We repair tunnel linings and furnace walls with dry-mix shotcrete, and our crews now hire the machines.
We need a towed machine of our own that feeds dry mix into an air hose and supplies the nozzle with water.

1. Output: adjustable on site from 1 m³/h to at least 2.5 m³/h of dry mix, with aggregate up to 10 mm.
2. Material hose: our hoses have a 38 mm bore and 3 in heavy-duty clamps that grip a raised end 97 mm across.
3. Air: the site gives up to 6 m³/min at no more than 0.4 MPa, through a 1 1/4 in cam-and-groove coupling.
4. Power: three-phase, 380 V, 50 Hz, from a 32 A socket.
5. Water: site pressure is too low. The machine must deliver at least 20 L/min at 0.5 MPa.
6. Loading: by hand from 25 kg bags, over an edge no higher than 1.3 m.
7. Transport: it travels in a hoist cage, so at most 2.5 m long with its drawbar down, 1.1 m wide and 750 kg.
8. Towing: at walking pace over rough floors, with a pull of up to 2.5 kN. It must steer at least 45 degrees each way.
9. Cleaning: a crew of two opens and cleans the parts that carry mix after every shift. They must do this, clear a blocked outlet and take up wear without spanners.
10. Surroundings: abrasive dust, and washing down with a hose. Electrical equipment to IP54. One emergency stop must stop every motor.
11. Volume and cost: 150 machines a year, at a works cost of no more than 9,000 euros each, including bought units.

The designer's answer:

## What the brief means in numbers

An output of 2.5 m³/h is 42 L/min, moved from an open hopper into a line at 0.4 MPa. The seal between the two is the heart of the machine, and it runs in abrasive dust. The main load cases are the seal's friction, air at 0.4 MPa, a full hopper of 1 kN and a tow pull, which I take as 3 kN.

## Feeding against pressure

| Choice | Option | Result |
|---|---|---|
| Metering | Two stacked pressure chambers, 42 L each, 400 mm across | Each is 334 mm high. On a drive 422 mm high they reach 1,090 mm, which leaves 210 mm for valves, outlet and hopper. Rejected |
| | Rotor with straight pockets between two flat seals | Continuous and low. Chosen |
| Pockets | Eight of 63 mm | The closed arc from filling to outlet is 40°, less than the 45° pitch. Rejected |
| | Ten of 56 mm | Closed arc 44°, pitch 36°, so at least one shut pocket always stands between hopper and air. Chosen |
| Drive | Motor and gears in line under the rotor | 445 + 212 mm below the 738 mm from gearbox to hopper edge make 1,395 mm, more than the 1.3 m allowed. Rejected |
| | Flat gearbox, motor upright beside the rotor | Edge at 1,160 mm. Chosen |

A pocket is 160 mm high through rotor and wear plates. Ten hold 10 × 0.394 = 3.94 L. At 13.2 r/min that is 3.1 m³/h, so 80 % filling still gives 2.5. A frequency drive sets the speed; 1 m³/h needs about 16 Hz with full pockets.

Mix falls through the upper seal, is blown down at the outlet, and the empty pocket is vented before it returns. Sieve slots of 14 mm hold back lumps. The narrowest point after that is the 32 mm tip of the outlet cone.

## Clamping rubber that wears

Four tie rods press head, seals and rotor onto the base. Each has a polyurethane buffer 36 mm long, squeezed by 6 mm: 1,294 mm² × 16.7 % × about 35 MPa = 7.5 kN. The 30 kN total spreads over 53,400 mm² of seal, or 0.56 MPa. Up to three pockets hold air at once, which lifts with 3 × 2,463 mm² × 0.4 MPa = 3 kN. That leaves (30 − 3) kN / 53,400 mm² = 0.51 MPa on the rubber, above the air. A squeeze of 13 % would leave 0.39 MPa, slightly less than the air. The pressure test must show that it seals, also once the buffers have relaxed, which this sum leaves out.

Plain nuts on stiff rods would lose their force with the first wear. A buffer loses 1.25 kN per millimetre, so about 1 mm of wear brings the seals down to the air's 0.4 MPa. Before that, a lever on each rod takes up the slack, 14 mm in all. The lever needs a pull of about 0.2 × 7.5 kN × 20 mm / 100 mm = 0.3 kN, which a crew must try by hand. The lever can raise a rod's spindle by 8 mm: after 3 mm its shoulder meets the lower cup, and the other 5 mm lift the buffer, still squeezed by 3 mm, out of its 1.5 mm seat, with the cups that are glued to it. Slackened rods swing out and the head tilts back by 90° on a post.

Friction sets the drive. With a coefficient of 0.3, 2 × 30 kN × 0.3 × 0.139 m = 2.5 kN m. The 4 kW motor gives 26.5 N m × 109.3 = 2.9 kN m before losses. The 2.5 is 86 % of that. Gear losses of some 5 % and the agitator leave less than a tenth in hand, on a guessed coefficient, so the torque at full speed must be tested. With its fan on its own shaft the motor could hold only some 75 % at 16 Hz, where 86 % / 0.95 = 91 % is needed. It therefore has a separately driven fan, fed through the contactor, and keeps its full torque there.

## One casting as gearbox and rear frame

Three spur stages (17/84, 17/90 and 17/71 teeth) give 109.3 to 1. The last mesh carries 2,900 / 0.142 = 20.4 kN. On a 70 mm face of module 4, that bends the pinion's teeth with about 240 MPa and presses their flanks with about 1,100 MPa, so the gears are hardened alloy steel. The flanks' life is still to be worked out, as is the main wheel's seat: its key alone would bear some 500 MPa, so the press fit must share the torque.

A bought bevel gear unit would also keep the motor out from under the rotor, but the machine would still need a casting to join rotor, axle and frame. The cost aim decides for our own gears in that casting. The rear axle bolts under the case, the rotor base on its cover, and a light frame of 40 mm tube joins the front wheels and carries the cabinet and the water pump.

The hose would drive water into an oil seal level with the cover. The seal therefore stands in a 20 mm collar under a rubber flinger.

## Outlet, air and water

A rubber tube of pocket bore runs down to the spout at 40°, where a second air stream whirls round a rubber cone. Two hooked wedges hold the spout. A tap on their tails frees it.

Air at 6 m³/min and 0.4 MPa fills the 32 mm valve at about 25 m/s. Heavy pipe sees 0.4 × 17.2 / 2.3 = 3 MPa at its thread roots.

The air coupling's pull rings end 33 mm ahead of the frame, and its valve is turned from the side. Some 150 mm further out, the raised towbar would meet them at about 31°; here the bar reaches 51°.

The water pump stands beside the cabinet. In front it would block the door and the drawbar's sweep. Twin front wheels turn on one kingpin.

## Materials and processes at 150 a year

This volume pays for foundry patterns and rubber moulds, but not for press tools.

| Pieces | Material | Process and what it asks |
|---|---|---|
| Gear case, cover, base, rotor, head, outlet, hubs | Grey iron | Sand cast, machined; draft, even walls, stock on faces |
| Gears, drive shafts | 42CrMo4 | Turned, hobbed, hardened, ground; the largest wheel from a casting |
| Wear plates | 450 HB steel | Laser cut, countersunk, ground |
| Seals | NBR on S235 plate | Vulcanised; even thickness |
| Pocket and outlet liners; cone | Natural rubber | Cut from tube; moulded |
| Buffers | Polyurethane | Cut from hollow rod, glued to their steel cups |
| Hopper, neck, hood, door | DC01 sheet | Laser cut, rolled or folded, welded |
| Frame, towbar | S235 | Sawn, welded; room for the torch |
| Posts, axles, wedges | S355 | Sawn, turned or laser cut |
| Clamp spindles, rod pins | C45 | Turned, plated |

Bought: motors, pump, frequency drive, switchgear, grease pump, vibrator, valves, couplings, bearings, wheels, mounts and fasteners.

## Order of assembly

1. Lower the gears in mesh into the case; fit cover, pinion, oil seal and rear axle.
2. Bolt the case to the painted frame; add wheels, steering and towbar.
3. Fit motor, base, outlet and posts.
4. Stack lower seal, rotor and head; tighten the rods evenly.
5. Add neck, agitator, switchgear, hood, hopper and sieve.
6. Fit the water pump, connect, fill with oil and test.

## Check against the brief

| Need | Verdict |
|---|---|
| 1 to 2.5 m³/h | 3.1 m³/h by displacement; pocket filling and the drive's torque at full speed to be tested; at 1 m³/h the separate fan lets the motor hold its full torque, against some 91 % needed |
| 10 mm aggregate | Met: 14 mm slots, 32 mm at the narrowest |
| Material hose | Met: 38 mm bore, 97 mm raised end |
| Air | Coupling met; for 0.4 MPa the seals are pressed with 0.51 MPa, to be proved by a pressure test |
| Power | Met: 5.2 kW of motors draw about 12 A of the socket's 32 A |
| Water | Met by the pump's rating, 33 L/min at 0.7 MPa against 20 L/min at 0.5 MPa |
| Edge 1.3 m | Met: 1,160 mm; the bag spikes reach 1,275 mm |
| 2.5 × 1.1 m | Met: 2,255 × 957 mm, about 990 mm over the pump's cable |
| 750 kg | Met: about 646 kg dry; the case can't hold 30 kg of oil |
| Pull 2.5 kN | Met in line: 3 kN gives 7 MPa in the bar, which yields at 235, and, with a lever of 95 mm, 63 MPa at the kingpin's 36 mm neck, or 190 if its sharp corner triples that, against 335; missed sideways. For rough floors, the frame's twist and the risk of tipping must be worked out, as the front axle can't rock |
| Steering 45° | Met: 57° each way with the bar low; raised, it meets the air coupling at 51°, and 45° stays free until the tow eye is 0.9 m up |
| No spanners | Missed for the hopper: four M8 bolts hold the sieve above it. Met elsewhere by wedges on the spout; levers on the rods, their pull to be tried; to clean the lower seal, the crew must also lift off the rotor, about 60 kg |
| IP54 | Enclosure rated IP54; motors, pendant and plug are specified without a rating and must be ordered to IP54; whole machine to be tested. Against dust and water, the rear hubs' open 6205 bearings must become sealed ones |
| Emergency stop | Met: it drops the contactor that feeds the four motors, the drive motor's fan and, through the drive, the cabinet's fan |
| 9,000 euros | Not costed: quotes and process times must be added up before release; served by the shared casting, our own spur gears and stock wheels and pump |

Weak spots:
- Seal friction takes some 3.5 kW at full speed. Seal heat and life need a trial.
- Head and hopper weigh about 85 kg, so opening them starts with some 400 N at the hopper's rim.
- There is no parking brake, and the towbar falls when let go.
- Pulled sideways against the steering stop, the bar yields at about 0.85 kN.
- Thick spots at a screw column of the gear case and in the outlet castings may shrink; the first castings are to be sectioned there.

Next steps, all of which hold up release; the model that follows has none of the pieces they add:

1. Test seal, drive and motor cooling at 16 and 50 Hz.
2. Give the head damped gas springs and a catch, the rotor a winch on a swing arm; work out their fixings.
3. Add a parking brake for the steepest site slope and a spring that carries the towbar.
4. Size towbar, fork, kingpin and steering stop for 2.5 kN sideways.
5. Hold the sieve with hand clamps and a switch that stops the agitator when it opens.

design.py (build123d, millimetres) builds the pieces and their assembly, and ends with product, the parts list, where each made piece names the folder of its shop programs. Its other words: bodies: what moves as one, the first standing still; joins: how the copies of a body hold; joints: a tree, each at 0 in the pose drawn; flexible: thin and springy; stops: copies that meet at the end of a range; loops: pins that close a linkage; couples: gears, screws, belts and cables; followers: pushed along until they touch; rolls: how it runs on the floor; cables: drawn only; order: each copy with the way it comes from, and how far; show: about six seconds of the product at work; along: threaded on before the wire is fixed; pushed: stays until it is moved on; carries: the load of its use; yearly: how many are made in a year; spec: the ratings, loads, sizes and flows of such a product; turn: leaves its place by turning. Part 1 of 4:

FILE: design.py
"""Rotor gunning machine: 4 kW, 13.2 r/min, ten pockets, 3.9 L a turn, 3.1 m3/h."""
import re
from math import acos, asin, atan2, cos, degrees, hypot, pi, radians, sin, sqrt, tan

from build123d import *


PITCH = {4: 0.7, 5: 0.8, 6: 1, 8: 1.25, 10: 1.5, 12: 1.75, 16: 2, 20: 2.5}
HEXAGON = {6: (10, 4, 5.2), 8: (13, 5.3, 6.8), 10: (16, 6.4, 8.4), 12: (18, 7.5, 10.8), 16: (24, 10, 14.8)}  # flats, head, nut
LOCK_WASHERS = {5: (5.4, 9, 1.8), 8: (8.7, 13.5, 2.5), 10: (10.7, 16.6, 2.5), 12: (13, 19.5, 2.5)}  # DIN 25201 pairs: bore, outside, height
G14, G12, G34, G1, G114 = 13.16, 20.96, 26.44, 33.25, 41.91  # ISO 228 pipe threads G1/4, G1/2, G3/4, G1, G1 1/4
PITCH |= {G14: 1.337, G12: 1.814, G34: 1.814, G1: 2.309, G114: 2.309}
DRAFT, TIGHT, K5, H7, M7 = 1.5, 0.04, 0.01, 0.02, 0.02  # sand casting; press fit; a bearing's journal, its sliding and its tight seat
GASKET_T, SQUEEZE = 2, 0.3
CUT, FLIP = Mode.SUBTRACT, Rot(0, 180, 0)
UP, DOWN, FRONT, REAR, FAR, NEAR = (0, 0, 1), (0, 0, -1), (1, 0, 0), (-1, 0, 0), (0, 1, 0), (0, -1, 0)
SIDES = (-1, 1)


def polar(r, angle, z=0):
    return r * cos(radians(angle)), r * sin(radians(angle)), z


def circle(r, count, start=0):
    return [polar(r, start + 360 * k / count) for k in range(count)]


def facing(at, way):
    """A place whose z points that way; its x lies along x, or upward if that is taken."""
    return Plane(at, x_dir=UP if way[0] else FRONT, z_dir=way).location


def radial(r, angle, z):
    return Rot(0, 0, angle) * facing((r, 0, z), FRONT)


# Gearbox, x from the rotor's axis
ROTOR_X, CASE_Z, JOINT_Z, COVER_T = -878, 210, 392, 30
CASE_R, CASE_L, CASE_WALL, FLOOR_T, SCREW_R = 194, 268, 14, 14, 168
SHOULDER, RAKE, REAR_CUT, SUNK_PANEL = 25, 8, 16, (224, 22, 30)  # lean of the cover's edge and of the rear faces; the panel's length, depth and top
CASE_H, COVER_Z = JOINT_Z - CASE_Z, JOINT_Z + COVER_T
STAGE_1, STAGE_2, STAGE_3, BACKLASH = (2, 17, 84), (2.5, 17, 90), (4, 17, 71), 0.15  # module, pinion, wheel: 109.3 to 1
SECOND_X = STAGE_3[0] * sum(STAGE_3[1:]) / 2
FIRST_X = SECOND_X + STAGE_2[0] * sum(STAGE_2[1:]) / 2
MOTOR_X = FIRST_X + STAGE_1[0] * sum(STAGE_1[1:]) / 2
SPAN, END_FLOAT, LEAD_IN = 137, 0.4, 1.5  # between the bearings; their play under the cover; chamfer of their seats
SHOULDER_Z = JOINT_Z - SPAN  # origin of the shafts
B6012, B6308, B6305, B6008, B6205 = (60, 95, 18), (40, 90, 23), (25, 62, 17), (40, 68, 15), (25, 52, 15)
BEARINGS = {0: B6012, SECOND_X: B6308, FIRST_X: B6305}
WHEEL_1_Z, WHEEL_2_Z, WHEEL_3_Z, WHEEL_1_W, WHEEL_2_W, WHEEL_3_W = 90, 5, 55, 28, 44, 70
WHEEL_3_TIP = STAGE_3[0] * (STAGE_3[2] + 2)
SEAT_1, SEAT_2, SEAT_3 = 30, 50, 65
KEY_1, KEY_2, KEY_3 = (8, 7, 25, 4), (14, 9, 40, 5.5), (18, 11, 63, 7)  # DIN 6885: width, height, length, depth in the shaft
KEY_1_Z, KEY_2_Z, KEY_3_Z, MOTOR_KEY_Z = WHEEL_1_Z + 15, WHEEL_2_Z + 21, WHEEL_3_Z + 35, -20
MOTOR_SHAFT, MOTOR_SHAFT_L, MOTOR_FLANGE, MOTOR_FLANGE_T, SPIGOT, MOTOR_BOLTS = 28, 60, 250, 14, 180, circle(107.5, 4, 45)  # IEC 112M B5
ADAPTER_T, ADAPTER_SCREWS, PINION_LIP = 42, [polar(72, a) for a in (95, 150, 210, 265)], 5
PINION_NECK = (27, PINION_LIP - COVER_T - ADAPTER_T)  # ends at the pinion's own bearing
COVER_SCREWS = [*[(x, s * SCREW_R, 0) for x in (60, CASE_L - 60) for s in SIDES], *[polar(SCREW_R, a) for a in (112, 150, 210, 248)],
                *[tuple(Vector(polar(SCREW_R, a)) + (CASE_L, 0, 0)) for a in (-62, -17, 17, 62)]]
DOWELS, JACKS = ([(CASE_L / 2 + x, s * SCREW_R, 0) for s in SIDES] for x in (0, 36))  # two threads jack the cover off its sealant
DOWEL_L, DOWEL_DEPTH, DOWEL_SLOT = 26, 15, (-2, 2, 8.03)  # one dowel stands in a slot of the cover, so that both go in
FILLER, DRAINS = (250, 110, 0), [(-35, -100, 0), (CASE_L + 125, 0, 0)]
SIGHT_GLASS = radial(CASE_R, 135, 0) * Rot(0, -RAKE, 0) * Pos(-30, 0)  # oil to the middle of the first mesh
OIL_SEAL, SEAL_COLLAR, FLINGER, COVER_GRIP = (60, 80, 8), (100, 20), (58.5, 130, 4), 17
FLINGER_Z = COVER_Z + SEAL_COLLAR[1] + 2

# Rotor stack
BASE_Z, BASE_T, BASE_R, PEDESTAL_R = 496, 35, 210, 180
BASE_H = BASE_Z - COVER_Z
BASE_SCREWS, BASE_GRIP = [polar(152, s * a) for a in (20, 75, 130) for s in SIDES], 61
WEEP_HOLE = radial(PEDESTAL_R + 5, -100, -BASE_T - 18)
BACKING_R, BACKING_T, RUBBER_R, RUBBER_T = 200, 6, 182, 14
SEAL_SCREWS, SEAL_BORE, WEAR = [polar(191, a) for a in range(-135, 180, 45)], 170, 14  # the head sinks so far before the seals are spent
ROTOR_R, ROTOR_H, ROTOR_RIM, WEAR_T = 180, 141, 84, 9.5
ROTOR_HUB, ROTOR_WEB, WEB_HOLES = 35, 15, circle(67, 4)  # half heights; drains, tapped for lifting eyes
ROTOR_Z = BASE_Z + BACKING_T + RUBBER_T + WEAR_T
HEAD_Z = 2 * ROTOR_Z + ROTOR_H - BASE_Z
POCKET_R, POCKET_D, LINER_D = 130, 56, 66
POCKETS, WEAR_SCREWS = circle(POCKET_R, 10), circle(163, 5, 18)
SQUARE, TIP_SQUARE, SQUARE_PLAY, TIP_D, SHAFT_HOLE = 46, 28, 0.15, 40, 64
AIR_ANGLE, VENT_ANGLE, FILL_FROM, FILL_TO, FILL_W, FUNNEL = 180, 270, -5, 85, 60, 5
HEAD_H, HEAD_R, HEAD_WALL, HEAD_FLOOR, HEAD_FLANGE = 92, 192, 14, 22, 33
AIR_Z, VENT_Z, VENT_Y, VENT_SCREWS = 62, 34, -205, [(x, y, 0) for x in (-24, 24) for y in (-13, 13)]
GREASE_FEEDS, GREASE_Z, GROOVE = [(93, -36), (169, -26)], 11, (7, 3)  # radius and angle, inside and outside the pockets
GREASE_HOLES = [polar(*feed) for feed in GREASE_FEEDS]
HEAD_PORTS, BASE_PORTS = ([radial(r, a, z) for _, a in GREASE_FEEDS] for r, z in ((BACKING_R + 1, GREASE_Z), (BASE_R, -GREASE_Z)))

# Two posts take the head's torque; it tilts back on a pin that sinks in the rear one as the seals wear
POST_R, POST_GAP, POST_T, CHEEK_W, POST_FOOT, POST_BOLTS = 250, 50, 12, 56, (64, 140, 15), [(0, s * 54, 0) for s in SIDES]
POSTS = [Rot(0, 0, a) * Pos(POST_R, 0) for a in (0, 180)]
HEAD_PIN_Z, HEAD_PIN_D, HEEL, NOSE = HEAD_FLANGE / 2, 16, 55, 25
CHEEK_DROP = 10  # of a cheek's round top, so that the air hose passes over it with the pin at the foot of its slot
HEAD_PIVOT, HEAD_EYES = facing((-POST_R, 0, HEAD_PIN_Z), NEAR), [(POST_R, 0, 0), (-POST_R - 38, 0, 0)]
FLANK_SLOT = (-40, HEEL - 2, 22)
FLANKS = [post * Pos(0, s * (POST_GAP - 1 + FLANK_SLOT[2]) / 2) for post in POSTS for s in SIDES]

# Clamps
ROD_R, ROD_ANGLES, LEVER_ANGLES = 222, (-140, -52, 52, 140), (-15, -40, -40, -15)
ROD_PIN_Z, ROD_PIN_D, ROD_PIN_L, LUG_W = BASE_Z - BASE_T / 2, 18, 51, 56
FORK_H, FORK_REACH, FORK_ROUND, LEVER_SWING = 45, 28, 22, 122  # the lever swings so far each way before it meets the rotor
SPINDLE_Z, SPINDLE_D, SHANK_D, SPINDLE_LIFT, PEG_Z, EYE_BOLT_L = 574, 44, 34, 8, 49, 120
DRIVER_Z, DRIVER_D, DRIVER_T, DRIVER_SLEEVE, DOG = 55, 66, 14, (42, 48), polar(26.5, 138)
CUP_T, CUP_BORE, CUP_SEAT, BUFFER_H, PRELOAD = 13, 16.5, (31, 1.5), 30, 6  # the spindle's shoulder lifts the lower cup clear of its seat
BUFFER_Z = HEAD_Z + FORK_H + CUP_T
DOME_Z = BUFFER_Z + BUFFER_H + CUP_T
PEGS = [radial(SPINDLE_D / 2, a, PEG_Z) for a in (0, 120, 240)]
LEVER = radial(DRIVER_D / 2, 0, DRIVER_T / 2)
LUGS, EYE_SLOT, FORK_SLOT = [Rot(0, 0, a) * Pos(ROD_R, 0) for a in ROD_ANGLES], (-18, 45, 24), (0, 35, 22)
ROD_PINS = [lug * facing((0, s * LUG_W / 2, -BASE_T / 2), (0, s, 0)) for lug, s in zip(LUGS, (1, -1, 1, -1))]
KEEPERS = [lug * facing((0, s * LUG_W / 2, 0), (0, s, 0)) * Rot(-s * DRAFT, 0, 0) * Pos(0, s * BASE_T / 2) for lug, s in zip(LUGS, (1, -1, 1, -1))]
KEEPER_T, KEEPER_SCREWS = 4, [(-7.5, -12, 0), (23, 10, 0)]

# Outlet: one rubber tube of the pockets' size runs from the middle of the seal's hole to the spout
CHUTE_ANGLE, CHUTE_L, CHUTE_D, CHUTE_T = 40, 146, 78, 14
PAD_T, CHUTE_SCREWS = BASE_T + 3, [(0, s * 70, 0) for s in SIDES]
MOUTH_Z = SQUEEZE - GASKET_T - PAD_T
MOUTH_X = MOUTH_Z / tan(radians(CHUTE_ANGLE)) - POCKET_R
MOUTH, CHUTE_END = Pos(MOUTH_X, 0, MOUTH_Z), Rot(0, -90 - CHUTE_ANGLE, 0) * Pos(0, 0, CHUTE_L)
OUTLET_R, OUTLET_T, OUTLET_SPIGOT = 64, 28, 5  # the flanges of chute and spout
LINER_L = CHUTE_L + OUTLET_SPIGOT + (1 - MOUTH_Z) / sin(radians(CHUTE_ANGLE))  # pressed 1 mm against the lower backing
SPOUT_D, SPOUT_L, HOSE_BORE, HOSE_RIM = 89, 170, 38, (97, 13)  # raised end for a 3 in heavy-duty hose clamp
CONE_FLANGE, CONE_SEAT, LOWER_AIR, LOWER_AIR_L = 92, OUTLET_SPIGOT + 3.4, facing((-18, OUTLET_R + 3, 36), FAR), 49  # tangential
SPIGOT_R, SWIRL_R = CONE_FLANGE / 2 - 0.15, 35
WEDGE_T, WEDGE_REACH, WEDGE_OFFSET, WEDGE_OPEN = 10, 32, 3, 150  # pivot to peg; the hook's arc is so far off centre: a wedge of 5 degrees
WEDGE_PIN_D, WEDGE_THREAD, WEDGE_PLAY = 13, 16, 1
WEDGE_PIVOTS, WEDGE_PEGS = ([radial(OUTLET_R - 1.5, a, s * WEDGE_REACH / 2) for a in (225, 45)] for s in (1, -1))

# Hopper
HOPPER_FLOOR, SHELL_T, RING_T, RING_R, RING_BORE, SKIRT_T, SKIRT_R = 5, 2.5, 5, 203, 340, 10, 215
NECK_Z = HEAD_Z + HEAD_H + HOPPER_FLOOR
NECK, HOPPER, HOPPER_RIM = (180, 9, 78.5), (184, 15.5, 269), (516, 542)  # cones: inside radius at the foot, lean, height
SEAM_ANGLE, SEAM_GAP = -102, 0.5
TAB_Z, TAB_W, TAB_T = 72, 24, 5
NECK_BOLTS = [radial(HEAD_R + 2, a, 0) * Rot(0, DRAFT, 0) * Pos(TAB_Z, 0) for a in (-124, -34, 34, 124)]
RING_Z = NECK_Z + NECK[2]
HOPPER_Z = RING_Z + 2 * RING_T + 0.7 * SKIRT_T  # the foam is squeezed by 30 %
MOUNT_R, MOUNT_D, MOUNT_H, MOUNT_ANGLES = 227, 40, 35, (45, 135, 225, 315)
FOOT_Z, FOOT_T, FOOT_W = RING_Z + RING_T + MOUNT_H, 3, 50
SIEVE_Z, SIEVE_T, SIEVE_R, SIEVE_BOLT_R, LUG_T = 1106, 4, 238, 222, 8
VIBRATOR, VIBRATOR_BOLTS = Rot(0, 0, 45) * Pos(192, 0, 0), [(x, y, 0) for x in (-26, 26) for y in (-66, 66)]
VIBRATOR_GLAND, PENDANT_BOX = facing((42, 20, 50), FAR), (70, 50, 134)
PENDANT_GLAND = Pos(27, 0, PENDANT_BOX[2] - 2) * Rot(0, 45, 0)
AGITATOR_T, AGITATOR_GASKET = 8, (TIP_D, 56, 6)
AGITATOR_Z = NECK_Z + 0.9 * AGITATOR_GASKET[2]
BUSH, CLAW_D, CLAW_ZS, CLAW_SLOT = (46, 40, 52, 3), 60, (6, 49), (TIP_SQUARE + 2, 30)  # ISO 2795 bush: outside, length, flange
BLADE, BLADE_BEVEL = (100, 165, 3), 25

# Chassis and wheels
TUBE, TUBE_WALL, DECK_Z, LENGTH, WIDTH = 40, 4, 376, 650, 600
RAIL_Z, UNDER_Z, INSIDE = DECK_Z - TUBE / 2, DECK_Z - TUBE, WIDTH / 2 - TUBE
BLOCK_L, BLOCK_HOLE, EAR_W = 112, 98, 32
BLOCKS = [(-LENGTH - TUBE / 2, WIDTH / 2), (-460, INSIDE)]  # x, outer end
EARS = [(x - ROTOR_X, s * (y - BLOCK_HOLE), 0) for x, y in BLOCKS for s in SIDES]
AXLE_X, TYRE_D, TYRE_W, TRACK, STUDS = -968, 370, 90, 518, circle(62.5, 4, 49)
BEAM, BEAM_BOLTS, STUB_D = (50, 320, 50), [(0, s * 100, 0) for s in SIDES], 40
HUB_BEARINGS, HUB_D, HUB_END, HUB_FLANGE, HUB_FLANGE_D, HUB_SPIGOT, RIM_T = (-55, -22), 72, 8, 12, 155, 62, 6
HUB_CAP_ROOM = (24, 3)  # for the head of the hub's bolt
KINGPIN_X, STEER, KINGPIN_D, KINGPIN_BAR, PLATE_T = -100, -1, 36, 60, 10
SLEEVE_Z, SLEEVE_H, SLEEVE_D, BUSH_D, BUSH_COLLAR = 276, 70, 64, 44, 5
STOP_PIN_Z = SLEEVE_Z + SLEEVE_H + 11.5
STEER_LOCK, HORN, HORN_T = 57, (76, 97), 20  # the steering stop's inner and outer radius
CROSS_X = 2 * KINGPIN_X + TUBE / 2
WHEEL_D, WHEEL_W, WHEEL_Y, AXLE_D, CAP_SCREWS = 225, 56, 133, 25, circle(30, 3, 30)
SLEEVE_IN, SLEEVE_OUT, CAP_Z = -30, 15, 26  # from the front wheel's middle
CAP_T, CAP_ROOM, AXLE_THREAD, TYRE_RIDGE = 3, (32, 13), 24, (176, -8, 8)
FORK_Y, FORK_T, FORK_TOP, PIVOT_X, PIVOT_Z, PIVOT_D, CLIP_Z = 52, 8, 208, 106, 176, 16, 6.3
CHAIN_Z, LINK_PITCH, CHAIN_FALL = 260, 21, (-46, -48, -55, -80, -90)
BAR_D, KNUCKLE_D, BAR_L, HANDLE_X, EYE_T, TOW_L = 38, 40, 747, 764, 14, 934
NOSE_FLOOR = HANDLE_X - EYE_T / 2 - BAR_L
DROOP = degrees(asin(PIVOT_Z / hypot(TOW_L, EYE_T / 2)) - atan2(EYE_T / 2, TOW_L))  # the eye lies on the floor

# Hood
HOOD_H, BEVEL, SKIN, REAR_WALL = 690, 100, 2, 110
TOP_Z = DECK_Z + HOOD_H
OPENING, DOOR_Z, DOOR_GAP, DOOR_DEPTH = (506, 522), 677, 2.5, 19
HINGE_X, HINGE_Y, HINGE_ZS = 7, -252, (528, 816)
LATCH_Y, LATCH_CUT, BARREL_Z = 210, (22, 80), -22
COLLAR_AT, COLLAR_D, COLLAR_H, LID_T, LID_PIVOT = (-477, -190), 152, 25, 2.5, polar(83, -105)
LID_SHOULDER = 3.1
GRIP_X, HANDLE_W, HANDLE_LEG, HANDLE_FOOT, HANDLE_RISE, HANDLE_D, HANDLE_R = -128, 110, 40, 20, 68, 10, 12
TILT, TILT_X, TILT_Z, TILT_Y, TILT_D, TILT_LUG_T, EAR_T, EAR_GAP = 48, 17, RAIL_Z, 162, 10, 10, 6, 11
SILL, SILL_WALL, SILL_T = 30, 2, 12
SILL_Y = WIDTH / 2 - SKIN - SILL_T
STAY_X, STAY_PIN_X, STAY_Z, STAY_W, STAY_T = -310, -200, DECK_Z + 18, 24, 4
STAY_REACH = (Vector(STAY_PIN_X - TILT_X, 0, STAY_Z - TILT_Z).rotate(Axis.Y, TILT) - (STAY_X - TILT_X, 0, STAY_Z - TILT_Z)).length
SILL_HOLE = facing((STAY_PIN_X, 0, STAY_Z - DECK_Z - SILL / 2), FAR)
PANEL_X, PANEL_Y, PANEL_H, PANEL_T, PANEL_END, PANEL_LIP = -220, 275, 560, 4, -595, 38
STAY_PIVOTS = [facing((STAY_X, s * PANEL_Y, STAY_Z), (0, s, 0)) for s in SIDES]
BOX, BOX_Z, BOX_WALL, BOX_LID = (400, 500, 150), 676, 2, 3  # wide, high, deep
BOX_SCREWS = [(x * (BOX[1] / 2 - 9), y * (BOX[0] / 2 - 9), 0) for x in SIDES for y in SIDES]
DRIVE, STARTER, BREAKER = (150, 260, 130), (45, 90, 80), (72, 90, 80)
DRIVE_AT, BREAKER_AT, CONTACTOR_AT, EARTH_AT = (-105, 726), (130, 826), (40, 826), (180, 746)
STARTERS_AT = [(y, 646) for y in (20, 80, 140)]
FAN, (FAN_AT, OUTLET_AT) = (92, 45), [(DRIVE_AT[0], BOX_Z + s * 160) for s in SIDES]  # side, depth; below and above the drive
SPEED_AT, SPEED_DEPTH, SPEED_DIAL, SPEED_SWING = CONTACTOR_AT, 30, (44, 3), 270  # potentiometer in the lid, in front of the contactor
EARTH_BOSS = 8  # inside the lid, bare of paint
GLANDS = [*[(y, 506) for y in (-130, 20, 80, 140, -70)], (85, 904), (-25, 506), (-10, 904)]
GREASER_AT, GREASER_SCREWS = (COLLAR_AT[0], PANEL_T - PANEL_Y, 626), [(s * 78, 0, 0) for s in SIDES]

# Water pump and air
ARM_XS, ARM_END, ARM_L, SHELF_T, SHELF_L = (-355, -170), -552, 360, 6, 250
PUMP_AT, PUMP_FOOT, PUMP_BOLTS = (-273, -420, UNDER_Z + SHELF_T), 24, [(x, y, 0) for x in (-50, 50) for y in (-90, 90)]
PORT_X, PORT_Z = 123, 62
FLANGE_D, FLANGE_T, FLANGE_BOLTS, NIPPLE_L = 115, 15, circle(42.5, 4, 45), 57  # EN 1092 DN25
STAYS = [(x * 58, y * 58, 0) for x in SIDES for y in SIDES]
DN25, DN32, PIPE_THREAD, PORT_DEPTH = (33.7, 25.7), (42.4, 34.4), 24, 16  # EN 10255 heavy pipe: outside, bore
PIPE_Y, PIPE_Z, PIPE_END, HANGER_HOLE = 230, 289, -130, 43  # the inlet stays clear of the raised towbar
MANIFOLD_X, MANIFOLD_Z, MANIFOLD_W, MANIFOLD_H, AIR_BLOCK_H = BLOCKS[1][0], 766, 60, 170, 80  # behind the hood's far side
RISER_Y, RISER_R, GALLERY_D, GALLERY_L, BRANCH_ZS = WIDTH / 2 + UNDER_Z - PIPE_Z, 75, 25, 145, (125, 35)
GAUGE, STOP_BOX, STOP_SCREWS = facing((0, MANIFOLD_W / 2, 125), FAR), (68, 68, 55), circle(30, 2, 45)
MAIN_VALVE, BRANCH_VALVE = (G114, 32, 84, 100), (G34, 20, 60, 70)  # thread, bore, length, lever


# Features, used inside BuildPart

def boss(d, z0, z1, *at, taper=0, mode=Mode.ADD):
    """A round feature, d across at z0, that runs to z1 at each place."""
    radii = [d / 2, d / 2 - abs(z1 - z0) * tan(radians(taper))][::1 if z1 > z0 else -1]
    with Locations(*(at or [(0, 0)])), Locations((0, 0, (z0 + z1) / 2)):
        if taper:
            Cone(*radii, abs(z1 - z0), mode=mode)
        else:
            Cylinder(d / 2, abs(z1 - z0), mode=mode)

def bore(d, z0, z1, *at):
    boss(d, z0, z1, *at, mode=CUT)


def tap_drill(d):
    return round(d - PITCH[d], 1)


def tapped(d, z0, z1, *at):
    """A blind thread from z0 to z1, drilled three pitches deeper."""
    bore(d, z0, z1, *at)
    bore(tap_drill(d), z0, z1 + 3 * PITCH[d] * (1 if z1 > z0 else -1), *at)


def bearing_seat(d, z0, z1, *at):
    bore(d + H7, z0, z1, *at)
    boss(d + H7 + 2 * LEAD_IN, z0, z0 + (LEAD_IN if z1 > z0 else -LEAD_IN), *at, taper=45, mode=CUT)


def block(xs, ys, zs, mode=Mode.ADD):
    with Locations((min(xs), min(ys), min(zs))):
        Box(*(abs(b - a) for a, b in (xs, ys, zs)), align=Align.MIN, mode=mode)


def pad(w, h, r, z0, z1, taper=0):
    with BuildSketch(Plane.XY.offset(z0)) as plan:
        RectangleRounded(w, h, r)
    extrude(plan.sketch, z1 - z0, taper=taper)


def hexagon(flats, z0, z1, *at):
    with BuildSketch(*[Plane(Location(p)).offset(z0) for p in at or [(0, 0, 0)]]) as plan:
        RegularPolygon(flats / 2, 6, major_radius=False)
    extrude(plan.sketch, z1 - z0)


def revolved(*points, mode=Mode.ADD):
    with BuildSketch(Plane.XZ) as half:
        Polygon(*points, align=None)
    revolve(half.sketch, Axis.Z, mode=mode)

def turned(z, *steps, edge=1):
    """A shaft that starts at z; each step is (diameter, end). Its outer corners are chamfered."""
    radii, points = [0, *[d / 2 for d, _ in steps], 0], [(0, z)]
    for before, r, after, (_, end) in zip(radii, radii[1:], radii[2:], steps):
        low, high = (min(edge, max(r - other, 0)) for other in (before, after))
        points += [(round(r - low, 6), z), (r, z + low), (r, end - high), (round(r - high, 6), end)]
        z = end
    revolved(*dict.fromkeys((round(r, 6), round(h, 6)) for r, h in points), (0, z))


def holes(d, *at):
    with Locations(*(at or [(0, 0)])):
        Circle(d / 2, mode=CUT)


def slot(x0, x1, width):
    SlotCenterPoint(((x0 + x1) / 2, 0), (x1, 0), width)


def blend(r):
    """Rounds the outer corners of the sketch, or the inner ones if r is negative."""
    offset(amount=-r)
    offset(amount=r)


def slots(places, size, z0, z1):
    with BuildSketch(Plane.XY.offset(z0)) as plan, Locations(*places):
        slot(*size)
    extrude(plan.sketch, z1 - z0, mode=CUT)


def fill_slot(r, width):
    with BuildLine(mode=Mode.PRIVATE):
        arc = CenterArc((0, 0), r, FILL_FROM, FILL_TO - FILL_FROM)
    SlotArc(arc, width, mode=CUT)


def edges_at(builder, z):
    return builder.edges().filter_by(Plane.XY).filter_by_position(Axis.Z, z - 0.01, z + 0.01)


def folded(points, t, plane, radius=None):
    """The section of a sheet that lies to the left of a line, bent at its corners."""
    with BuildSketch(plane) as section:
        with BuildLine():
            FilletPolyline(*points, radius=radius or 2 * t)
            offset(amount=t, side=Side.LEFT)
        make_face()
    return section.sketch


def gear(module, count, z0, z1):
    """Involute teeth of 20 degrees with rounded roots, one of them on +x."""
    pitch = module * count / 2
    base, root, tip = pitch * cos(radians(20)), pitch - 1.25 * module, pitch + module
    involute = lambda r: tan(acos(min(base / r, 1))) - acos(min(base / r, 1))
    half = lambda r: degrees((pi * module / 2 - BACKLASH) / (2 * pitch) + involute(pitch) - involute(r))
    foot = root + module * (0.53 - sin(acos(min(base / root, 1))))
    toe = half(foot) + degrees(0.42 * module / root)
    with BuildSketch(Plane.XY.offset(z0)) as outline:
        with BuildLine():
            with BuildLine(mode=Mode.PRIVATE) as tooth:
                flank = Spline(*[polar(r, half(r)) for r in (foot + (tip - foot) * k / 6 for k in range(7))])
                TangentArc(flank @ 0, polar(root, toe), tangent=-(flank % 0))
                mirror(about=Plane.XZ)
                CenterArc((0, 0), tip, -half(tip), 2 * half(tip))
                CenterArc((0, 0), root, toe, 360 / count - 2 * toe)
            add([e.rotate(Axis.Z, 360 * k / count) for k in range(count) for e in tooth.edges()])
        make_face()
    extrude(outline.sketch, z1 - z0, dir=UP)


def key_place(seat, key, z):
    return facing((seat / 2 - key[3], 0, z), FRONT)


def keyseat(seat, key, z):
    with BuildSketch(Plane(key_place(seat, key, z))) as plan:
        SlotOverall(key[2], key[0])
    extrude(plan.sketch, key[1], mode=CUT)


def keyway_top(seat, key):
    return seat / 2 - key[3] + key[1] + 0.3


def keyed_bore(seat, key, z0, z1):
    bore(seat, z0, z1)
    block((0, keyway_top(seat, key)), (-key[0] / 2, key[0] / 2), (z0, z1), CUT)


def hopper_r(z):
    """The hopper's inside radius at a height above the floor."""
    r, lean, _ = HOPPER
    return r + (z - HOPPER_Z - SHELL_T * sin(radians(lean))) * tan(radians(lean))


def unit_screws(size, y, z):
    return [(y, z + s * (size[1] / 2 + 8)) for s in SIDES]


PANEL_SCREWS = [*unit_screws(DRIVE, *DRIVE_AT), *unit_screws(BREAKER, *BREAKER_AT),
                *[p for at in (CONTACTOR_AT, *STARTERS_AT) for p in unit_screws(STARTER, *at)], EARTH_AT]


def webbed(hub_r, hub, web, rim_r, r, rim):
    """A cast wheel, drafted both ways from its middle; hub, web and rim are half heights."""
    lean = rim * tan(radians(DRAFT))
    with BuildPart() as p:
        with BuildSketch(Plane.XZ) as section:
            Polygon((0, 0), (r, 0), (r - lean, rim), (rim_r + lean, rim), (rim_r, web), (hub_r, web), (hub_r - 2, hub), (0, hub), align=None)
            fillet(section.vertices().group_by(Axis.Y)[1], 5)
            mirror(about=Plane.XZ)
        revolve()
    return p.part


def make_ring(bore_d, d, t, hole=0, at=()):
    with BuildPart() as p:
        with BuildSketch():
            Circle(d / 2)
            holes(bore_d)
            if hole:
                holes(hole, *at)
        extrude(amount=t)
    return p.part


def make_pin(d, length, z=0):
    with BuildPart() as p:
        turned(z, (d, z + length))
    return p.part


# Gearbox. A cast_ function gives the raw casting, with stock on the faces that are milled.

def rear_faces(r, lean):
    """Cuts the rear end to three flats, r from the rotor's axis at the joint."""
    for a, reach in ((135, r), (180, r - REAR_CUT), (225, r)):
        split(bisect_by=Plane(polar(reach, a), z_dir=polar(-1, a, tan(radians(lean)))))


def case_block(r, z0, z1, side, rear):
    """Narrows away from the joint: its sides lean by one angle, its rear faces by the other."""
    with BuildPart() as p:
        with BuildSketch(Plane.XY.offset(z0)):
            slot(-r, CASE_L, 2 * (r + abs(z0) * tan(radians(side))))
        extrude(amount=z1 - z0, taper=side)
        rear_faces(r, rear if z1 < z0 else -rear)
        fillet(p.edges().filter_by(Plane.XY, reverse=True).filter_by_position(Axis.X, -r, 0), 30)
    return p.part


def sunk_panels(wall=0):
    length, depth, _ = SUNK_PANEL
    with BuildSketch() as panels, Locations(*[(CASE_L / 2, s * CASE_R) for s in SIDES]):
        RectangleRounded(length + 2 * wall, 2 * (depth + wall), 4 + wall)
    return panels.sketch


def gear_room(stock=0):
    """The core: columns for the cover's screws, bosses for the bearings and the axle's bolts."""
    with BuildPart() as p:
        with BuildSketch(Plane.XY.offset(stock)):
            slot(0, CASE_L, 2 * (CASE_R - CASE_WALL))
            add(sunk_panels(CASE_WALL - 1), mode=CUT)
            holes(30, *COVER_SCREWS)
            blend(14)
        extrude(amount=FLOOR_T - CASE_H - stock, taper=DRAFT)
        rear_faces(CASE_R - CASE_WALL, RAKE)
        for x, (_, outside, _) in BEARINGS.items():
            boss(outside + 26, -SPAN - 1, -CASE_H, (x, 0), taper=-5, mode=CUT)
        with Locations((AXLE_X - ROTOR_X, 0)):
            boss(44, -SPAN - 1, -CASE_H, *BEAM_BOLTS, taper=-5, mode=CUT)
    return p.part


def cast_gear_case(stock=0):
    with BuildPart() as panels:
        extrude(sunk_panels().moved(lift(-SUNK_PANEL[2])), -CASE_H, taper=-DRAFT)
        fillet(edges_at(panels, -SUNK_PANEL[2]), 3)
    with BuildPart() as p:
        add(case_block(CASE_R, stock, -CASE_H - stock, DRAFT, RAKE))
        add(panels.part, mode=CUT)
        boss(180, stock, -SUNK_PANEL[2] - 4, *[(EARS[0][0], s * (CASE_R + 81)) for s in SIDES], taper=-DRAFT, mode=CUT)  # room for the chassis' blocks
    return p.part


def make_gear_case():
    with BuildPart() as p:
        add(cast_gear_case())
        add(gear_room(), mode=CUT)
        for x, (_, outside, width) in BEARINGS.items():
            bearing_seat(outside, -SPAN - 1, -SPAN - width, (x, 0))
            bore(outside - 10, 0, -SPAN - width - 2, (x, 0))
        tapped(10, 0, -21, *COVER_SCREWS)
        bore(8, 0, -DOWEL_DEPTH, *DOWELS)
        bore(7.8, 0, -DOWEL_DEPTH - 3, *DOWELS)
        bore(G12, -CASE_H, FLOOR_T - CASE_H, *DRAINS)
        bore(G12, 0, -CASE_WALL - 6, SIGHT_GLASS)
        with Locations((AXLE_X - ROTOR_X, 0)):
            tapped(16, -CASE_H, 28 - CASE_H, *BEAM_BOLTS)
    return p.part


def cast_gear_cover(stock=0):
    """Its edge is the gearbox's bevelled shoulder, with a hollow for the outlet."""
    (rear_x, rear_y, _), (front_x, front_y, _) = EARS[1::2]
    with BuildPart() as p:
        add(case_block(CASE_R - 1.5, -stock, COVER_T + stock, SHOULDER, SHOULDER))
        with BuildSketch(Plane.XY.offset(-stock)):
            SlotCenterPoint((rear_x, 0), (rear_x, rear_y), EAR_W)
            with Locations(((rear_x + front_x) / 2, 0)):
                RectangleRounded(front_x - rear_x + EAR_W - 2, 2 * front_y + EAR_W + 4, EAR_W / 2)
            with Locations((MOTOR_X, 0)):
                Circle(B6008[1] / 2 + 15)
        extrude(amount=COVER_T + 2 * stock, taper=DRAFT)
        bore(CHUTE_D + 8, 0, -2 * CHUTE_L, lift(BASE_Z - JOINT_Z) * MOUTH * CHUTE_END)
    return p.part


def make_gear_cover():
    with BuildPart() as p:
        add(cast_gear_cover())
        for x, (_, outside, width) in BEARINGS.items():
            bearing_seat(outside, 0, width + END_FLOAT, (x, 0))
            if x:
                bore(outside - 10, 0, width + 1.5, (x, 0))
        bore(OIL_SEAL[1], 0, COVER_T)
        with Locations((MOTOR_X, 0)):
            bearing_seat(B6008[1], COVER_T, PINION_LIP)
            bore(B6008[1] - 10, 0, PINION_LIP)
            bore(10, 0, COVER_T, *ADAPTER_SCREWS)
        bore(12, 0, COVER_T, *BASE_SCREWS)
        bore(10, 0, COVER_T, *JACKS)
        bore(11, 0, COVER_T, *COVER_SCREWS)
        bore(18, COVER_GRIP, COVER_T, *COVER_SCREWS)
        bore(8, 0, COVER_T, DOWELS[0])
        slots([Pos(DOWELS[1]) * Rot(0, 0, 90)], DOWEL_SLOT, 0, DOWEL_L - DOWEL_DEPTH + 1)
        bore(13.5, 0, COVER_T, *EARS)
        bore(G12, 0, COVER_T, FILLER)
    return p.part


def make_seal_collar():
    """Lifts the oil seal out of the wash water, up under the flinger."""
    (d, height), (shaft, seat, width) = SEAL_COLLAR, OIL_SEAL
    with BuildPart() as p:
        turned(-10, (seat + TIGHT, 0), (d, height))
        bore(shaft + 4, -10, height)
        bore(seat, height - width, height)
    return p.part


def make_flinger():
    return make_ring(*FLINGER)


def make_motor_adapter():
    spigot = PINION_LIP + B6008[2] + END_FLOAT - COVER_T  # keeps the pinion's bearing down
    with BuildPart() as p:
        turned(spigot, (B6008[1] - 0.05, 0), (MOTOR_FLANGE, ADAPTER_T))
        bore(54, spigot, ADAPTER_T)
        bore(SPIGOT, ADAPTER_T - 5, ADAPTER_T)
        bore(12, 0, ADAPTER_T, *MOTOR_BOLTS)
        bore(11, 0, ADAPTER_T, *ADAPTER_SCREWS)
        bore(18, COVER_GRIP, ADAPTER_T, *ADAPTER_SCREWS)
    return p.part


def make_motor_pinion():
    end = WHEEL_1_Z - SPAN - COVER_T - ADAPTER_T - 1
    with BuildPart() as p:
        turned(end, PINION_NECK, (B6008[0] + K5, PINION_NECK[1] + B6008[2]), (46, 0), edge=0.5)
        gear(*STAGE_1[:2], end, end + WHEEL_1_W + 2)
        bore(MOTOR_SHAFT, -MOTOR_SHAFT_L - 1, 0)
        keyed_bore(MOTOR_SHAFT, KEY_1, 2 * MOTOR_KEY_Z, 0)
        bore(10, 0, 30, radial(0, 0, 2 * MOTOR_KEY_Z))  # run-out of the keyway
    return p.part


def make_first_shaft():
    with BuildPart() as p:
        d, _, width = B6305
        turned(-width, (d + K5, 0), (36, WHEEL_1_Z), (SEAT_1 + TIGHT, SPAN), (d + K5, SPAN + width), edge=0.5)
        gear(*STAGE_2[:2], WHEEL_2_Z - 2, WHEEL_2_Z + WHEEL_2_W + 2)
        keyseat(SEAT_1, KEY_1, KEY_1_Z)
    return p.part


def make_first_wheel():
    with BuildPart() as p:
        gear(*STAGE_1[::2], 0, WHEEL_1_W)
        keyed_bore(SEAT_1, KEY_1, 0, WHEEL_1_W)
    return p.part


def make_second_shaft():
    with BuildPart() as p:
        d, _, width = B6308
        turned(-width, (d + K5, 0), (SEAT_2 + TIGHT, WHEEL_2_Z + WHEEL_2_W), (54, SPAN), (d + K5, SPAN + width), edge=0.5)
        gear(*STAGE_3[:2], WHEEL_2_Z + WHEEL_2_W, WHEEL_3_Z + WHEEL_3_W + 3)
        keyseat(SEAT_2, KEY_2, KEY_2_Z)
    return p.part


def make_second_wheel():
    with BuildPart() as p:
        gear(*STAGE_2[::2], 0, WHEEL_2_W)
        keyed_bore(SEAT_2, KEY_2, 0, WHEEL_2_W)
    return p.part


SQUARES = [(SQUARE, ROTOR_Z - SHOULDER_Z, ROTOR_Z + ROTOR_H - SHOULDER_Z),
           (TIP_SQUARE, HEAD_Z - 10 - SHOULDER_Z, HEAD_Z + CLAW_ZS[0] + WEAR - SHOULDER_Z)]


def make_main_shaft():
    with BuildPart() as p:
        d, _, width = B6012
        (_, _, rotor_top), (_, tip, end) = SQUARES
        turned(-width, (d + K5, 0), (70, WHEEL_3_Z), (SEAT_3 + TIGHT, SPAN), (d + K5, FLINGER_Z - SHOULDER_Z), (59, rotor_top), (TIP_D, tip), (36, end), edge=0.6)
        keyseat(SEAT_3, KEY_3, KEY_3_Z)
        for flats, z0, z1 in SQUARES:
            with PolarLocations(0, 4):
                block((flats / 2 - SQUARE_PLAY, d), (-d, d), (z0, z1), CUT)
    return p.part


def cast_main_wheel(stock=0):
    return webbed(55, WHEEL_3_W / 2 + stock, 12, 118, WHEEL_3_TIP / 2 + 3.5, WHEEL_3_W / 2 + stock).moved(lift(WHEEL_3_W / 2))


def make_main_wheel():
    with BuildPart() as p:
        gear(*STAGE_3[::2], 0, WHEEL_3_W)
        add(cast_main_wheel(1), mode=Mode.INTERSECT)
        keyed_bore(SEAT_3, KEY_3, 0, WHEEL_3_W)
    return p.part


# Rotor stack

def mouth_outline():
    with BuildSketch() as outline:
        Polygon((0, 0), (74, 0), (66, 38), (16, 86), (0, 86), align=None)
        mirror(about=Plane.XZ)
        mirror(about=Plane.YZ)
    return outline.sketch


def grease_passages(ports, r, way):
    """Drilled from the rim, at r, to the feed holes of a seal."""
    for port, (feed_r, _) in zip(ports, GREASE_FEEDS):
        bore(tap_drill(G14), 1, feed_r - 3 - r, port)
        bore(G14, 1, -14, port)
    bore(5, 0, way * GREASE_Z, *GREASE_HOLES)


def cast_rotor_base(stock=0):
    with BuildPart() as p:
        with BuildSketch(Plane.XY.offset(stock)):
            Circle(BASE_R)
            RectangleRounded(2 * POST_R + POST_FOOT[0], POST_FOOT[1], 8)
            with Locations(*LUGS):
                RectangleRounded(62, LUG_W, 3)
        extrude(amount=-BASE_T - stock, taper=DRAFT)
        with BuildSketch(Plane.XY.offset(-BASE_T)):
            Circle(PEDESTAL_R)
            holes(2 * PEDESTAL_R - 36)
            with Locations(*BASE_SCREWS):
                Circle(16.5)
            blend(-10)
            with Locations((-PEDESTAL_R, 0)):
                Rectangle(180, 192, mode=CUT)  # gap for the outlet; the wash water leaves here
            blend(4)
        extrude(amount=BASE_T - BASE_H - stock, taper=DRAFT)
        fillet(p.faces().filter_by(Plane.XY).sort_by(Axis.Z)[1].inner_wires()[0].edges(), 4)
        with BuildSketch(Plane.XY.offset(stock)), Locations((MOUTH_X, 0)):
            add(offset(mouth_outline(), 2, mode=Mode.PRIVATE))
        extrude(amount=-PAD_T - 2 * stock, taper=DRAFT)
    return p.part


def make_rotor_base():
    with BuildPart() as p:
        add(cast_rotor_base())
        bore(SHAFT_HOLE, 0, -BASE_T)
        bore(LINER_D, 0, -2 * CHUTE_L, MOUTH * CHUTE_END)
        slots(LUGS, EYE_SLOT, 0, -BASE_T)
        with Locations(*POSTS):
            bore(12, 0, -PAD_T, *POST_BOLTS)
        bore(13.5, 0, -BASE_H, *BASE_SCREWS)
        bore(20, 0, BASE_GRIP - BASE_H, *BASE_SCREWS)
        with Locations((MOUTH_X, 0)):
            tapped(12, -PAD_T, 23 - PAD_T, *CHUTE_SCREWS)
        tapped(6, 0, -13, *SEAL_SCREWS)
        grease_passages(BASE_PORTS, BASE_R, -1)
        bore(ROD_PIN_D, 0, -ROD_PIN_L, *ROD_PINS)
        boss(ROD_PIN_D - 0.2, -ROD_PIN_L, -ROD_PIN_L - 3, *ROD_PINS, taper=59, mode=CUT)
        bore(8, 0, -LUG_W, *ROD_PINS)  # for a drift
        with Locations(*KEEPERS):
            bore(5, 0, -LUG_W / 2, *KEEPER_SCREWS)
        bore(16, 0, -60, WEEP_HOLE)
    return p.part


def seal_plate(upper, bore_d, r, t):
    with BuildPart() as p:
        with BuildSketch():
            Circle(r)
            holes(bore_d)
            holes(5, *GREASE_HOLES)
            if upper:
                fill_slot(POCKET_R, FILL_W)
                holes(30, polar(POCKET_R, AIR_ANGLE), polar(POCKET_R, VENT_ANGLE))
            else:
                holes(POCKET_D, polar(POCKET_R, AIR_ANGLE))
        extrude(amount=t)
    return p.part


def make_seal(upper):
    """A groove across its face greases the whole track, after the vent and before the fill slot."""
    (width, depth), (inner, outer) = GROOVE, map(Vector, GREASE_HOLES)
    with BuildPart() as p:
        add(seal_plate(upper, SEAL_BORE, RUBBER_R, RUBBER_T))
        with BuildSketch(Plane.XY.offset(0 if upper else RUBBER_T - depth)):
            SlotCenterPoint((inner + outer) / 2, outer, width)
        extrude(amount=depth, mode=CUT)
    return p.part


def make_backing(upper):
    with BuildPart() as p:
        add(seal_plate(upper, SHAFT_HOLE, BACKING_R, BACKING_T))
        bore(6.6, 0, BACKING_T, *SEAL_SCREWS)
    return p.part


def make_lower_seal():
    return make_seal(upper=False)


def make_lower_backing():
    return make_backing(upper=False)


def make_upper_seal():
    return make_seal(upper=True)


def make_upper_backing():
    return make_backing(upper=True)


def cast_rotor(stock=0):
    return webbed(50, ROTOR_HUB, ROTOR_WEB, ROTOR_RIM, ROTOR_R + 1, ROTOR_H / 2 + stock)

def make_rotor():
    with BuildPart() as p:
        add(cast_rotor())
        bore(LINER_D, -ROTOR_H, ROTOR_H, *POCKETS)
        bore(10, -ROTOR_H, ROTOR_H, *WEB_HOLES)
        Box(SQUARE, SQUARE, ROTOR_H, mode=CUT)
        for s in SIDES:
            tapped(8, s * ROTOR_H / 2, s * (ROTOR_H / 2 - 20), *WEAR_SCREWS)
    return p.part


SINK_D = 19.9  # ISO 10642 M8 head, 1 mm under the face


def make_wear_plate():
    with BuildPart() as p:
        add(make_ring(SEAL_BORE + 4, 2 * ROTOR_R, WEAR_T, POCKET_D, POCKETS))
        with Locations((0, 0, WEAR_T)), Locations(*WEAR_SCREWS):
            CounterSinkHole(4.5, SINK_D / 2, counter_sink_angle=90)
    return p.part


def make_pocket_liner():
    return make_ring(POCKET_D, LINER_D, ROTOR_H)

def fork_ear(stock):
    with BuildPart() as p:
        with BuildSketch(Plane.XY.offset(-stock)), Locations((FORK_REACH, 0)):
            Rectangle(80, LUG_W, align=(Align.MAX, Align.CENTER))
        extrude(amount=FORK_H + CUP_SEAT[1] + stock, taper=DRAFT)
        fillet(p.edges().group_by(Axis.Z)[-1].sort_by(Axis.X)[-1], FORK_ROUND)
        fillet([e for e in p.edges().filter_by(Axis.Y, reverse=True) if e.center().Z > 0 and e.center().X > -30], 6)
    return p.part


def cast_head(stock=0):
    """Hollow from above, between its rim, its boss and the funnel that feeds the pockets."""
    top = HEAD_H + stock
    with BuildPart() as p:
        with BuildSketch(Plane.XY.offset(-stock)), Locations(((NOSE - HEEL) / 2, 0)):
            RectangleRounded(2 * POST_R + NOSE + HEEL, POST_GAP + 6, 8)
        extrude(amount=HEAD_FLANGE + stock, taper=DRAFT)
        boss(2 * BACKING_R + 2, -stock, HEAD_FLANGE, taper=DRAFT)
        boss(2 * HEAD_R + 4, -stock, top, taper=DRAFT)
        fillet(edges_at(p, HEAD_FLANGE).sort_by(SortBy.LENGTH)[-1], 4)
        add([lug * fork_ear(stock) for lug in LUGS])
        with BuildSketch(Plane.XY.offset(-stock)), Locations((0, VENT_Y + 15)):
            Rectangle(72, 30)
        extrude(amount=VENT_Z + 26 + stock, taper=DRAFT)
        with BuildSketch(Plane.XY.offset(top)):
            Circle(HEAD_R - HEAD_WALL)
            holes(SHAFT_HOLE + 18)
            fill_slot(POCKET_R, FILL_W + 40)
            for a in (AIR_ANGLE, VENT_ANGLE):
                SlotCenterPoint(polar(HEAD_R, a), polar(POCKET_R, a), 46, mode=CUT)
            blend(9)
        extrude(amount=HEAD_FLOOR - top, taper=DRAFT, mode=CUT)
        fillet(edges_at(p, HEAD_FLOOR), 4)
        low, high = (FILL_W / 2 + z * tan(radians(FUNNEL)) for z in (-stock, top))
        with BuildSketch(Plane.XZ.rotated((0, 0, FILL_FROM))), Locations((POCKET_R, 0)):
            Polygon((-low, -stock), (low, -stock), (high, top), (-high, top), align=None)
        revolve(revolution_arc=FILL_TO - FILL_FROM, mode=CUT)
        boss(2 * high, top, -stock, polar(POCKET_R, FILL_FROM), polar(POCKET_R, FILL_TO), taper=FUNNEL, mode=CUT)
    return p.part


VENT = facing((0, VENT_Y, 0), NEAR) * Rot(-DRAFT, 0, 0) * Pos(0, VENT_Z)
UPPER_AIR, ELBOW = radial(HEAD_R, AIR_ANGLE, AIR_Z), facing((0, 0, 30), FAR)


def make_head():
    with BuildPart() as p:
        add(cast_head())
        bore(SHAFT_HOLE, 0, CLAW_ZS[1] + BUSH[3])
        bore(BUSH[0], 0, HEAD_H)
        slots(FLANKS, FLANK_SLOT, 0, HEAD_FLANGE)
        bore(HEAD_PIN_D + 0.5, -POST_GAP, POST_GAP, HEAD_PIVOT)
        bore(16, 0, HEAD_FLANGE, *HEAD_EYES)  # for shackles
        bore(CUP_SEAT[0], FORK_H, HEAD_H, *LUGS)
        slots(LUGS, FORK_SLOT, 0, FORK_H + CUP_SEAT[1])
        bore(25, 0, AIR_Z + 13, polar(POCKET_R, AIR_ANGLE))
        bore(tap_drill(G34), 5, POCKET_R - HEAD_R, UPPER_AIR)
        bore(G34, 5, -18, UPPER_AIR)
        bore(25, 0, VENT_Z + 13, polar(POCKET_R, VENT_ANGLE))
        with Locations(VENT):
            bore(24, 0, VENT_Y + POCKET_R)
            tapped(6, 0, -13, *VENT_SCREWS)
        grease_passages(HEAD_PORTS, BACKING_R + 1, 1)
        tapped(6, 0, 13, *SEAL_SCREWS)
        tapped(8, 0, -18, *NECK_BOLTS)
    return p.part


def make_guide_post():
    """Stands between two cheeks; the heel of the open head lands on the rear one."""
    with BuildPart() as p:
        block((-POST_T / 2, POST_T / 2), (-POST_GAP / 2, POST_GAP / 2), (0, HEAD_Z - WEAR - 1 - BASE_Z - POST_FOOT[2]))
    return p.part


def make_post_cheek():
    with BuildPart() as p:
        with BuildSketch():
            with Locations((0, -CHEEK_DROP)):
                Circle(CHEEK_W / 2)
                Rectangle(CHEEK_W, HEAD_Z + HEAD_PIN_Z - CHEEK_DROP - BASE_Z - POST_FOOT[2], align=(Align.CENTER, Align.MAX))
            SlotCenterPoint((0, -WEAR / 2), (0, 0), HEAD_PIN_D + 0.5, mode=CUT)
        extrude(amount=POST_T)
    return p.part


def make_post_foot():
    with BuildPart() as p:
        pad(*POST_FOOT[:2], 8, 0, POST_FOOT[2])
        bore(13.5, 0, POST_FOOT[2], *POST_BOLTS)
    return p.part


def make_agitator_shaft():
    """Rides in the head; its claw takes the main shaft's square at any wear, and lifts off it."""
    (foot, shoulder), (width, depth), seat = CLAW_ZS, CLAW_SLOT, AGITATOR_Z - HEAD_Z
    end = seat + AGITATOR_T - 0.5
    with BuildPart() as p:
        turned(foot, (CLAW_D, shoulder), (TIP_D - 0.1, seat), (36, end), edge=0.5)
        block((-CLAW_D, CLAW_D), (-width / 2, width / 2), (foot, foot + depth), CUT)
        with PolarLocations(0, 4):
            block((TIP_SQUARE / 2 - SQUARE_PLAY, TIP_D), (-TIP_D, TIP_D), (seat, end), CUT)
        tapped(12, end, end - 24)
    return p.part


def make_agitator():
    with BuildPart() as arm:
        extrude(folded([(0, 0), (158, 0), (176, 45)], AGITATOR_T, Plane.XZ, 2.5 * AGITATOR_T), 16, both=True)
    with BuildPart() as p:
        boss(80, 0, AGITATOR_T)
        with PolarLocations(0, 3):
            add(arm.part)
        Box(TIP_SQUARE, TIP_SQUARE, 3 * AGITATOR_T, mode=CUT)
    return p.part


def make_agitator_gasket():
    return make_ring(*AGITATOR_GASKET)


def make_vent_flange():
    with BuildPart() as p:
        pad(66, 48, 9, 0, 5)
        bore(24, 0, 5)
        bore(6.6, 0, 5, *VENT_SCREWS)
    return p.part


def make_vent_pipe():
    return make_ring(24, 30, 55)


# Clamps

def make_clamp_spindle():
    with BuildPart() as p:
        turned(0, (SPINDLE_D, DRIVER_Z), (SHANK_D, HEAD_Z - SPINDLE_LIFT - SPINDLE_Z), (20, BUFFER_Z - CUP_T - 3 - SPINDLE_Z), (16, DOME_Z + 19.2 - SPINDLE_Z))  # the dome nut locks on its tip
        tapped(20, 0, ROD_PIN_Z + EYE_BOLT_L - SPINDLE_Z + WEAR + 1.5)
        bore(8, 0, -9.5, *PEGS)
        bore(7.8, 0, -10, *PEGS)
    return p.part


def make_driver_ring():
    """Its dog drives a peg of the spindle; it is lifted, swung back and dropped behind the next peg."""
    with BuildPart() as p:
        turned(0, (DRIVER_D, DRIVER_T), DRIVER_SLEEVE)
        bore(SHANK_D + 0.4, 0, DRIVER_SLEEVE[1])
        bore(8, 0, DRIVER_T, DOG)
        bore(10, 0, -DRIVER_D / 2, LEVER)
    return p.part


def make_clamp_lever():
    with BuildPart() as p:
        turned(-15, (10 + TIGHT, 55), (14, 69), edge=2)
    return p.part


def make_rod_pin():
    return make_pin(ROD_PIN_D - 0.1, ROD_PIN_L - 1)


def make_keeper_plate():
    with BuildPart() as p:
        with BuildSketch():
            with Locations((8, 0)):
                RectangleRounded(43, BASE_T, 2)
            holes(5.5, *KEEPER_SCREWS)
        extrude(amount=KEEPER_T)
    return p.part


def make_buffer_cup():
    """The lower one's spigot sits in a counterbore of the fork, so that a tight rod can't slip out."""
    r = CUP_SEAT[0] / 2 - 0.5
    with BuildPart() as p:
        revolved((0, 0), (23, 0), (23, 4), (r, CUP_T - CUP_SEAT[1] - 1), (r, CUP_T), (0, CUP_T))
        bore(CUP_BORE, 0, CUP_T)
    return p.part


def make_buffer():
    """Polyurethane spring of 95 Shore A: 7.5 kN as fitted, and the four press the seals with 0.56 MPa."""
    return make_ring(17, 44, BUFFER_H + PRELOAD)


# Outlet

def wedge_flats(*at):
    with Locations(*at):
        block((-40, 40), (-20, 20), (0, 5), CUT)


def mouth_flange(stock):
    """Its back and its stock are drafted from y = 0."""
    r = mouth_outline().bounding_box().max.Y + 1
    with BuildPart() as p:
        with BuildSketch(Plane.YZ):
            Polygon((0, -1.4 * stock), (r, -0.7 * stock), (r, CHUTE_T + 1), (0, CHUTE_T + 3), (-r, CHUTE_T + 1), (-r, -0.7 * stock), align=None)
        extrude(amount=r, both=True)
        extrude(mouth_outline(), 2 * CHUTE_T, both=True, mode=Mode.INTERSECT)
    return p.part


def chute_flange(stock):
    """Its spigot centres the spout and squeezes the rim of the rubber cone."""
    r = SPIGOT_R + stock
    with BuildPart() as p:
        revolved((0, -OUTLET_T - 12), (CHUTE_D / 2 - 1, -OUTLET_T - 12), (CHUTE_D / 2 + 5, -OUTLET_T - 2), (OUTLET_R, -OUTLET_T), (OUTLET_R, stock / 2),
                 (r, 1.3 * stock), (r, OUTLET_SPIGOT + stock / 2), *[(u, OUTLET_SPIGOT + 1.4 * stock) for u in (LINER_D / 2 - 1, 0)])
        wedge_flats(*WEDGE_PEGS)
    return p.part


def cast_outlet_chute(stock=0):
    with BuildPart() as p:
        boss(CHUTE_D, 0, -2 * CHUTE_L, CHUTE_END)
        split(bisect_by=Plane.XY, keep=Keep.BOTTOM)
        add([FLIP * mouth_flange(stock), CHUTE_END * chute_flange(stock)])
    return p.part


def make_outlet_chute():
    with BuildPart() as p:
        add(cast_outlet_chute())
        bore(13.5, 0, -CHUTE_T, *CHUTE_SCREWS)
        bore(24, -CHUTE_T, -CHUTE_T - 4, *CHUTE_SCREWS)
        with Locations(CHUTE_END):
            bore(LINER_D, OUTLET_SPIGOT, -2 * CHUTE_L)
            tapped(10, 0, -WEDGE_THREAD, *WEDGE_PEGS)
    return p.part


def make_outlet_gasket():
    with BuildPart() as p:
        with BuildSketch():
            add(mouth_outline())
            SlotOverall(LINER_D / sin(radians(CHUTE_ANGLE)) + 6, LINER_D + 1, mode=CUT)
            holes(13.5, *CHUTE_SCREWS)
        extrude(amount=GASKET_T)
    return p.part


def make_outlet_liner():
    with BuildPart() as p:
        boss(LINER_D, 0, -2 * CHUTE_L)
        bore(POCKET_D, 0, -2 * CHUTE_L)
        split(bisect_by=Plane(Pos(0, 0, -LINER_L) * Rot(0, 90 + CHUTE_ANGLE, 0)), keep=Keep.BOTTOM)
    return p.part
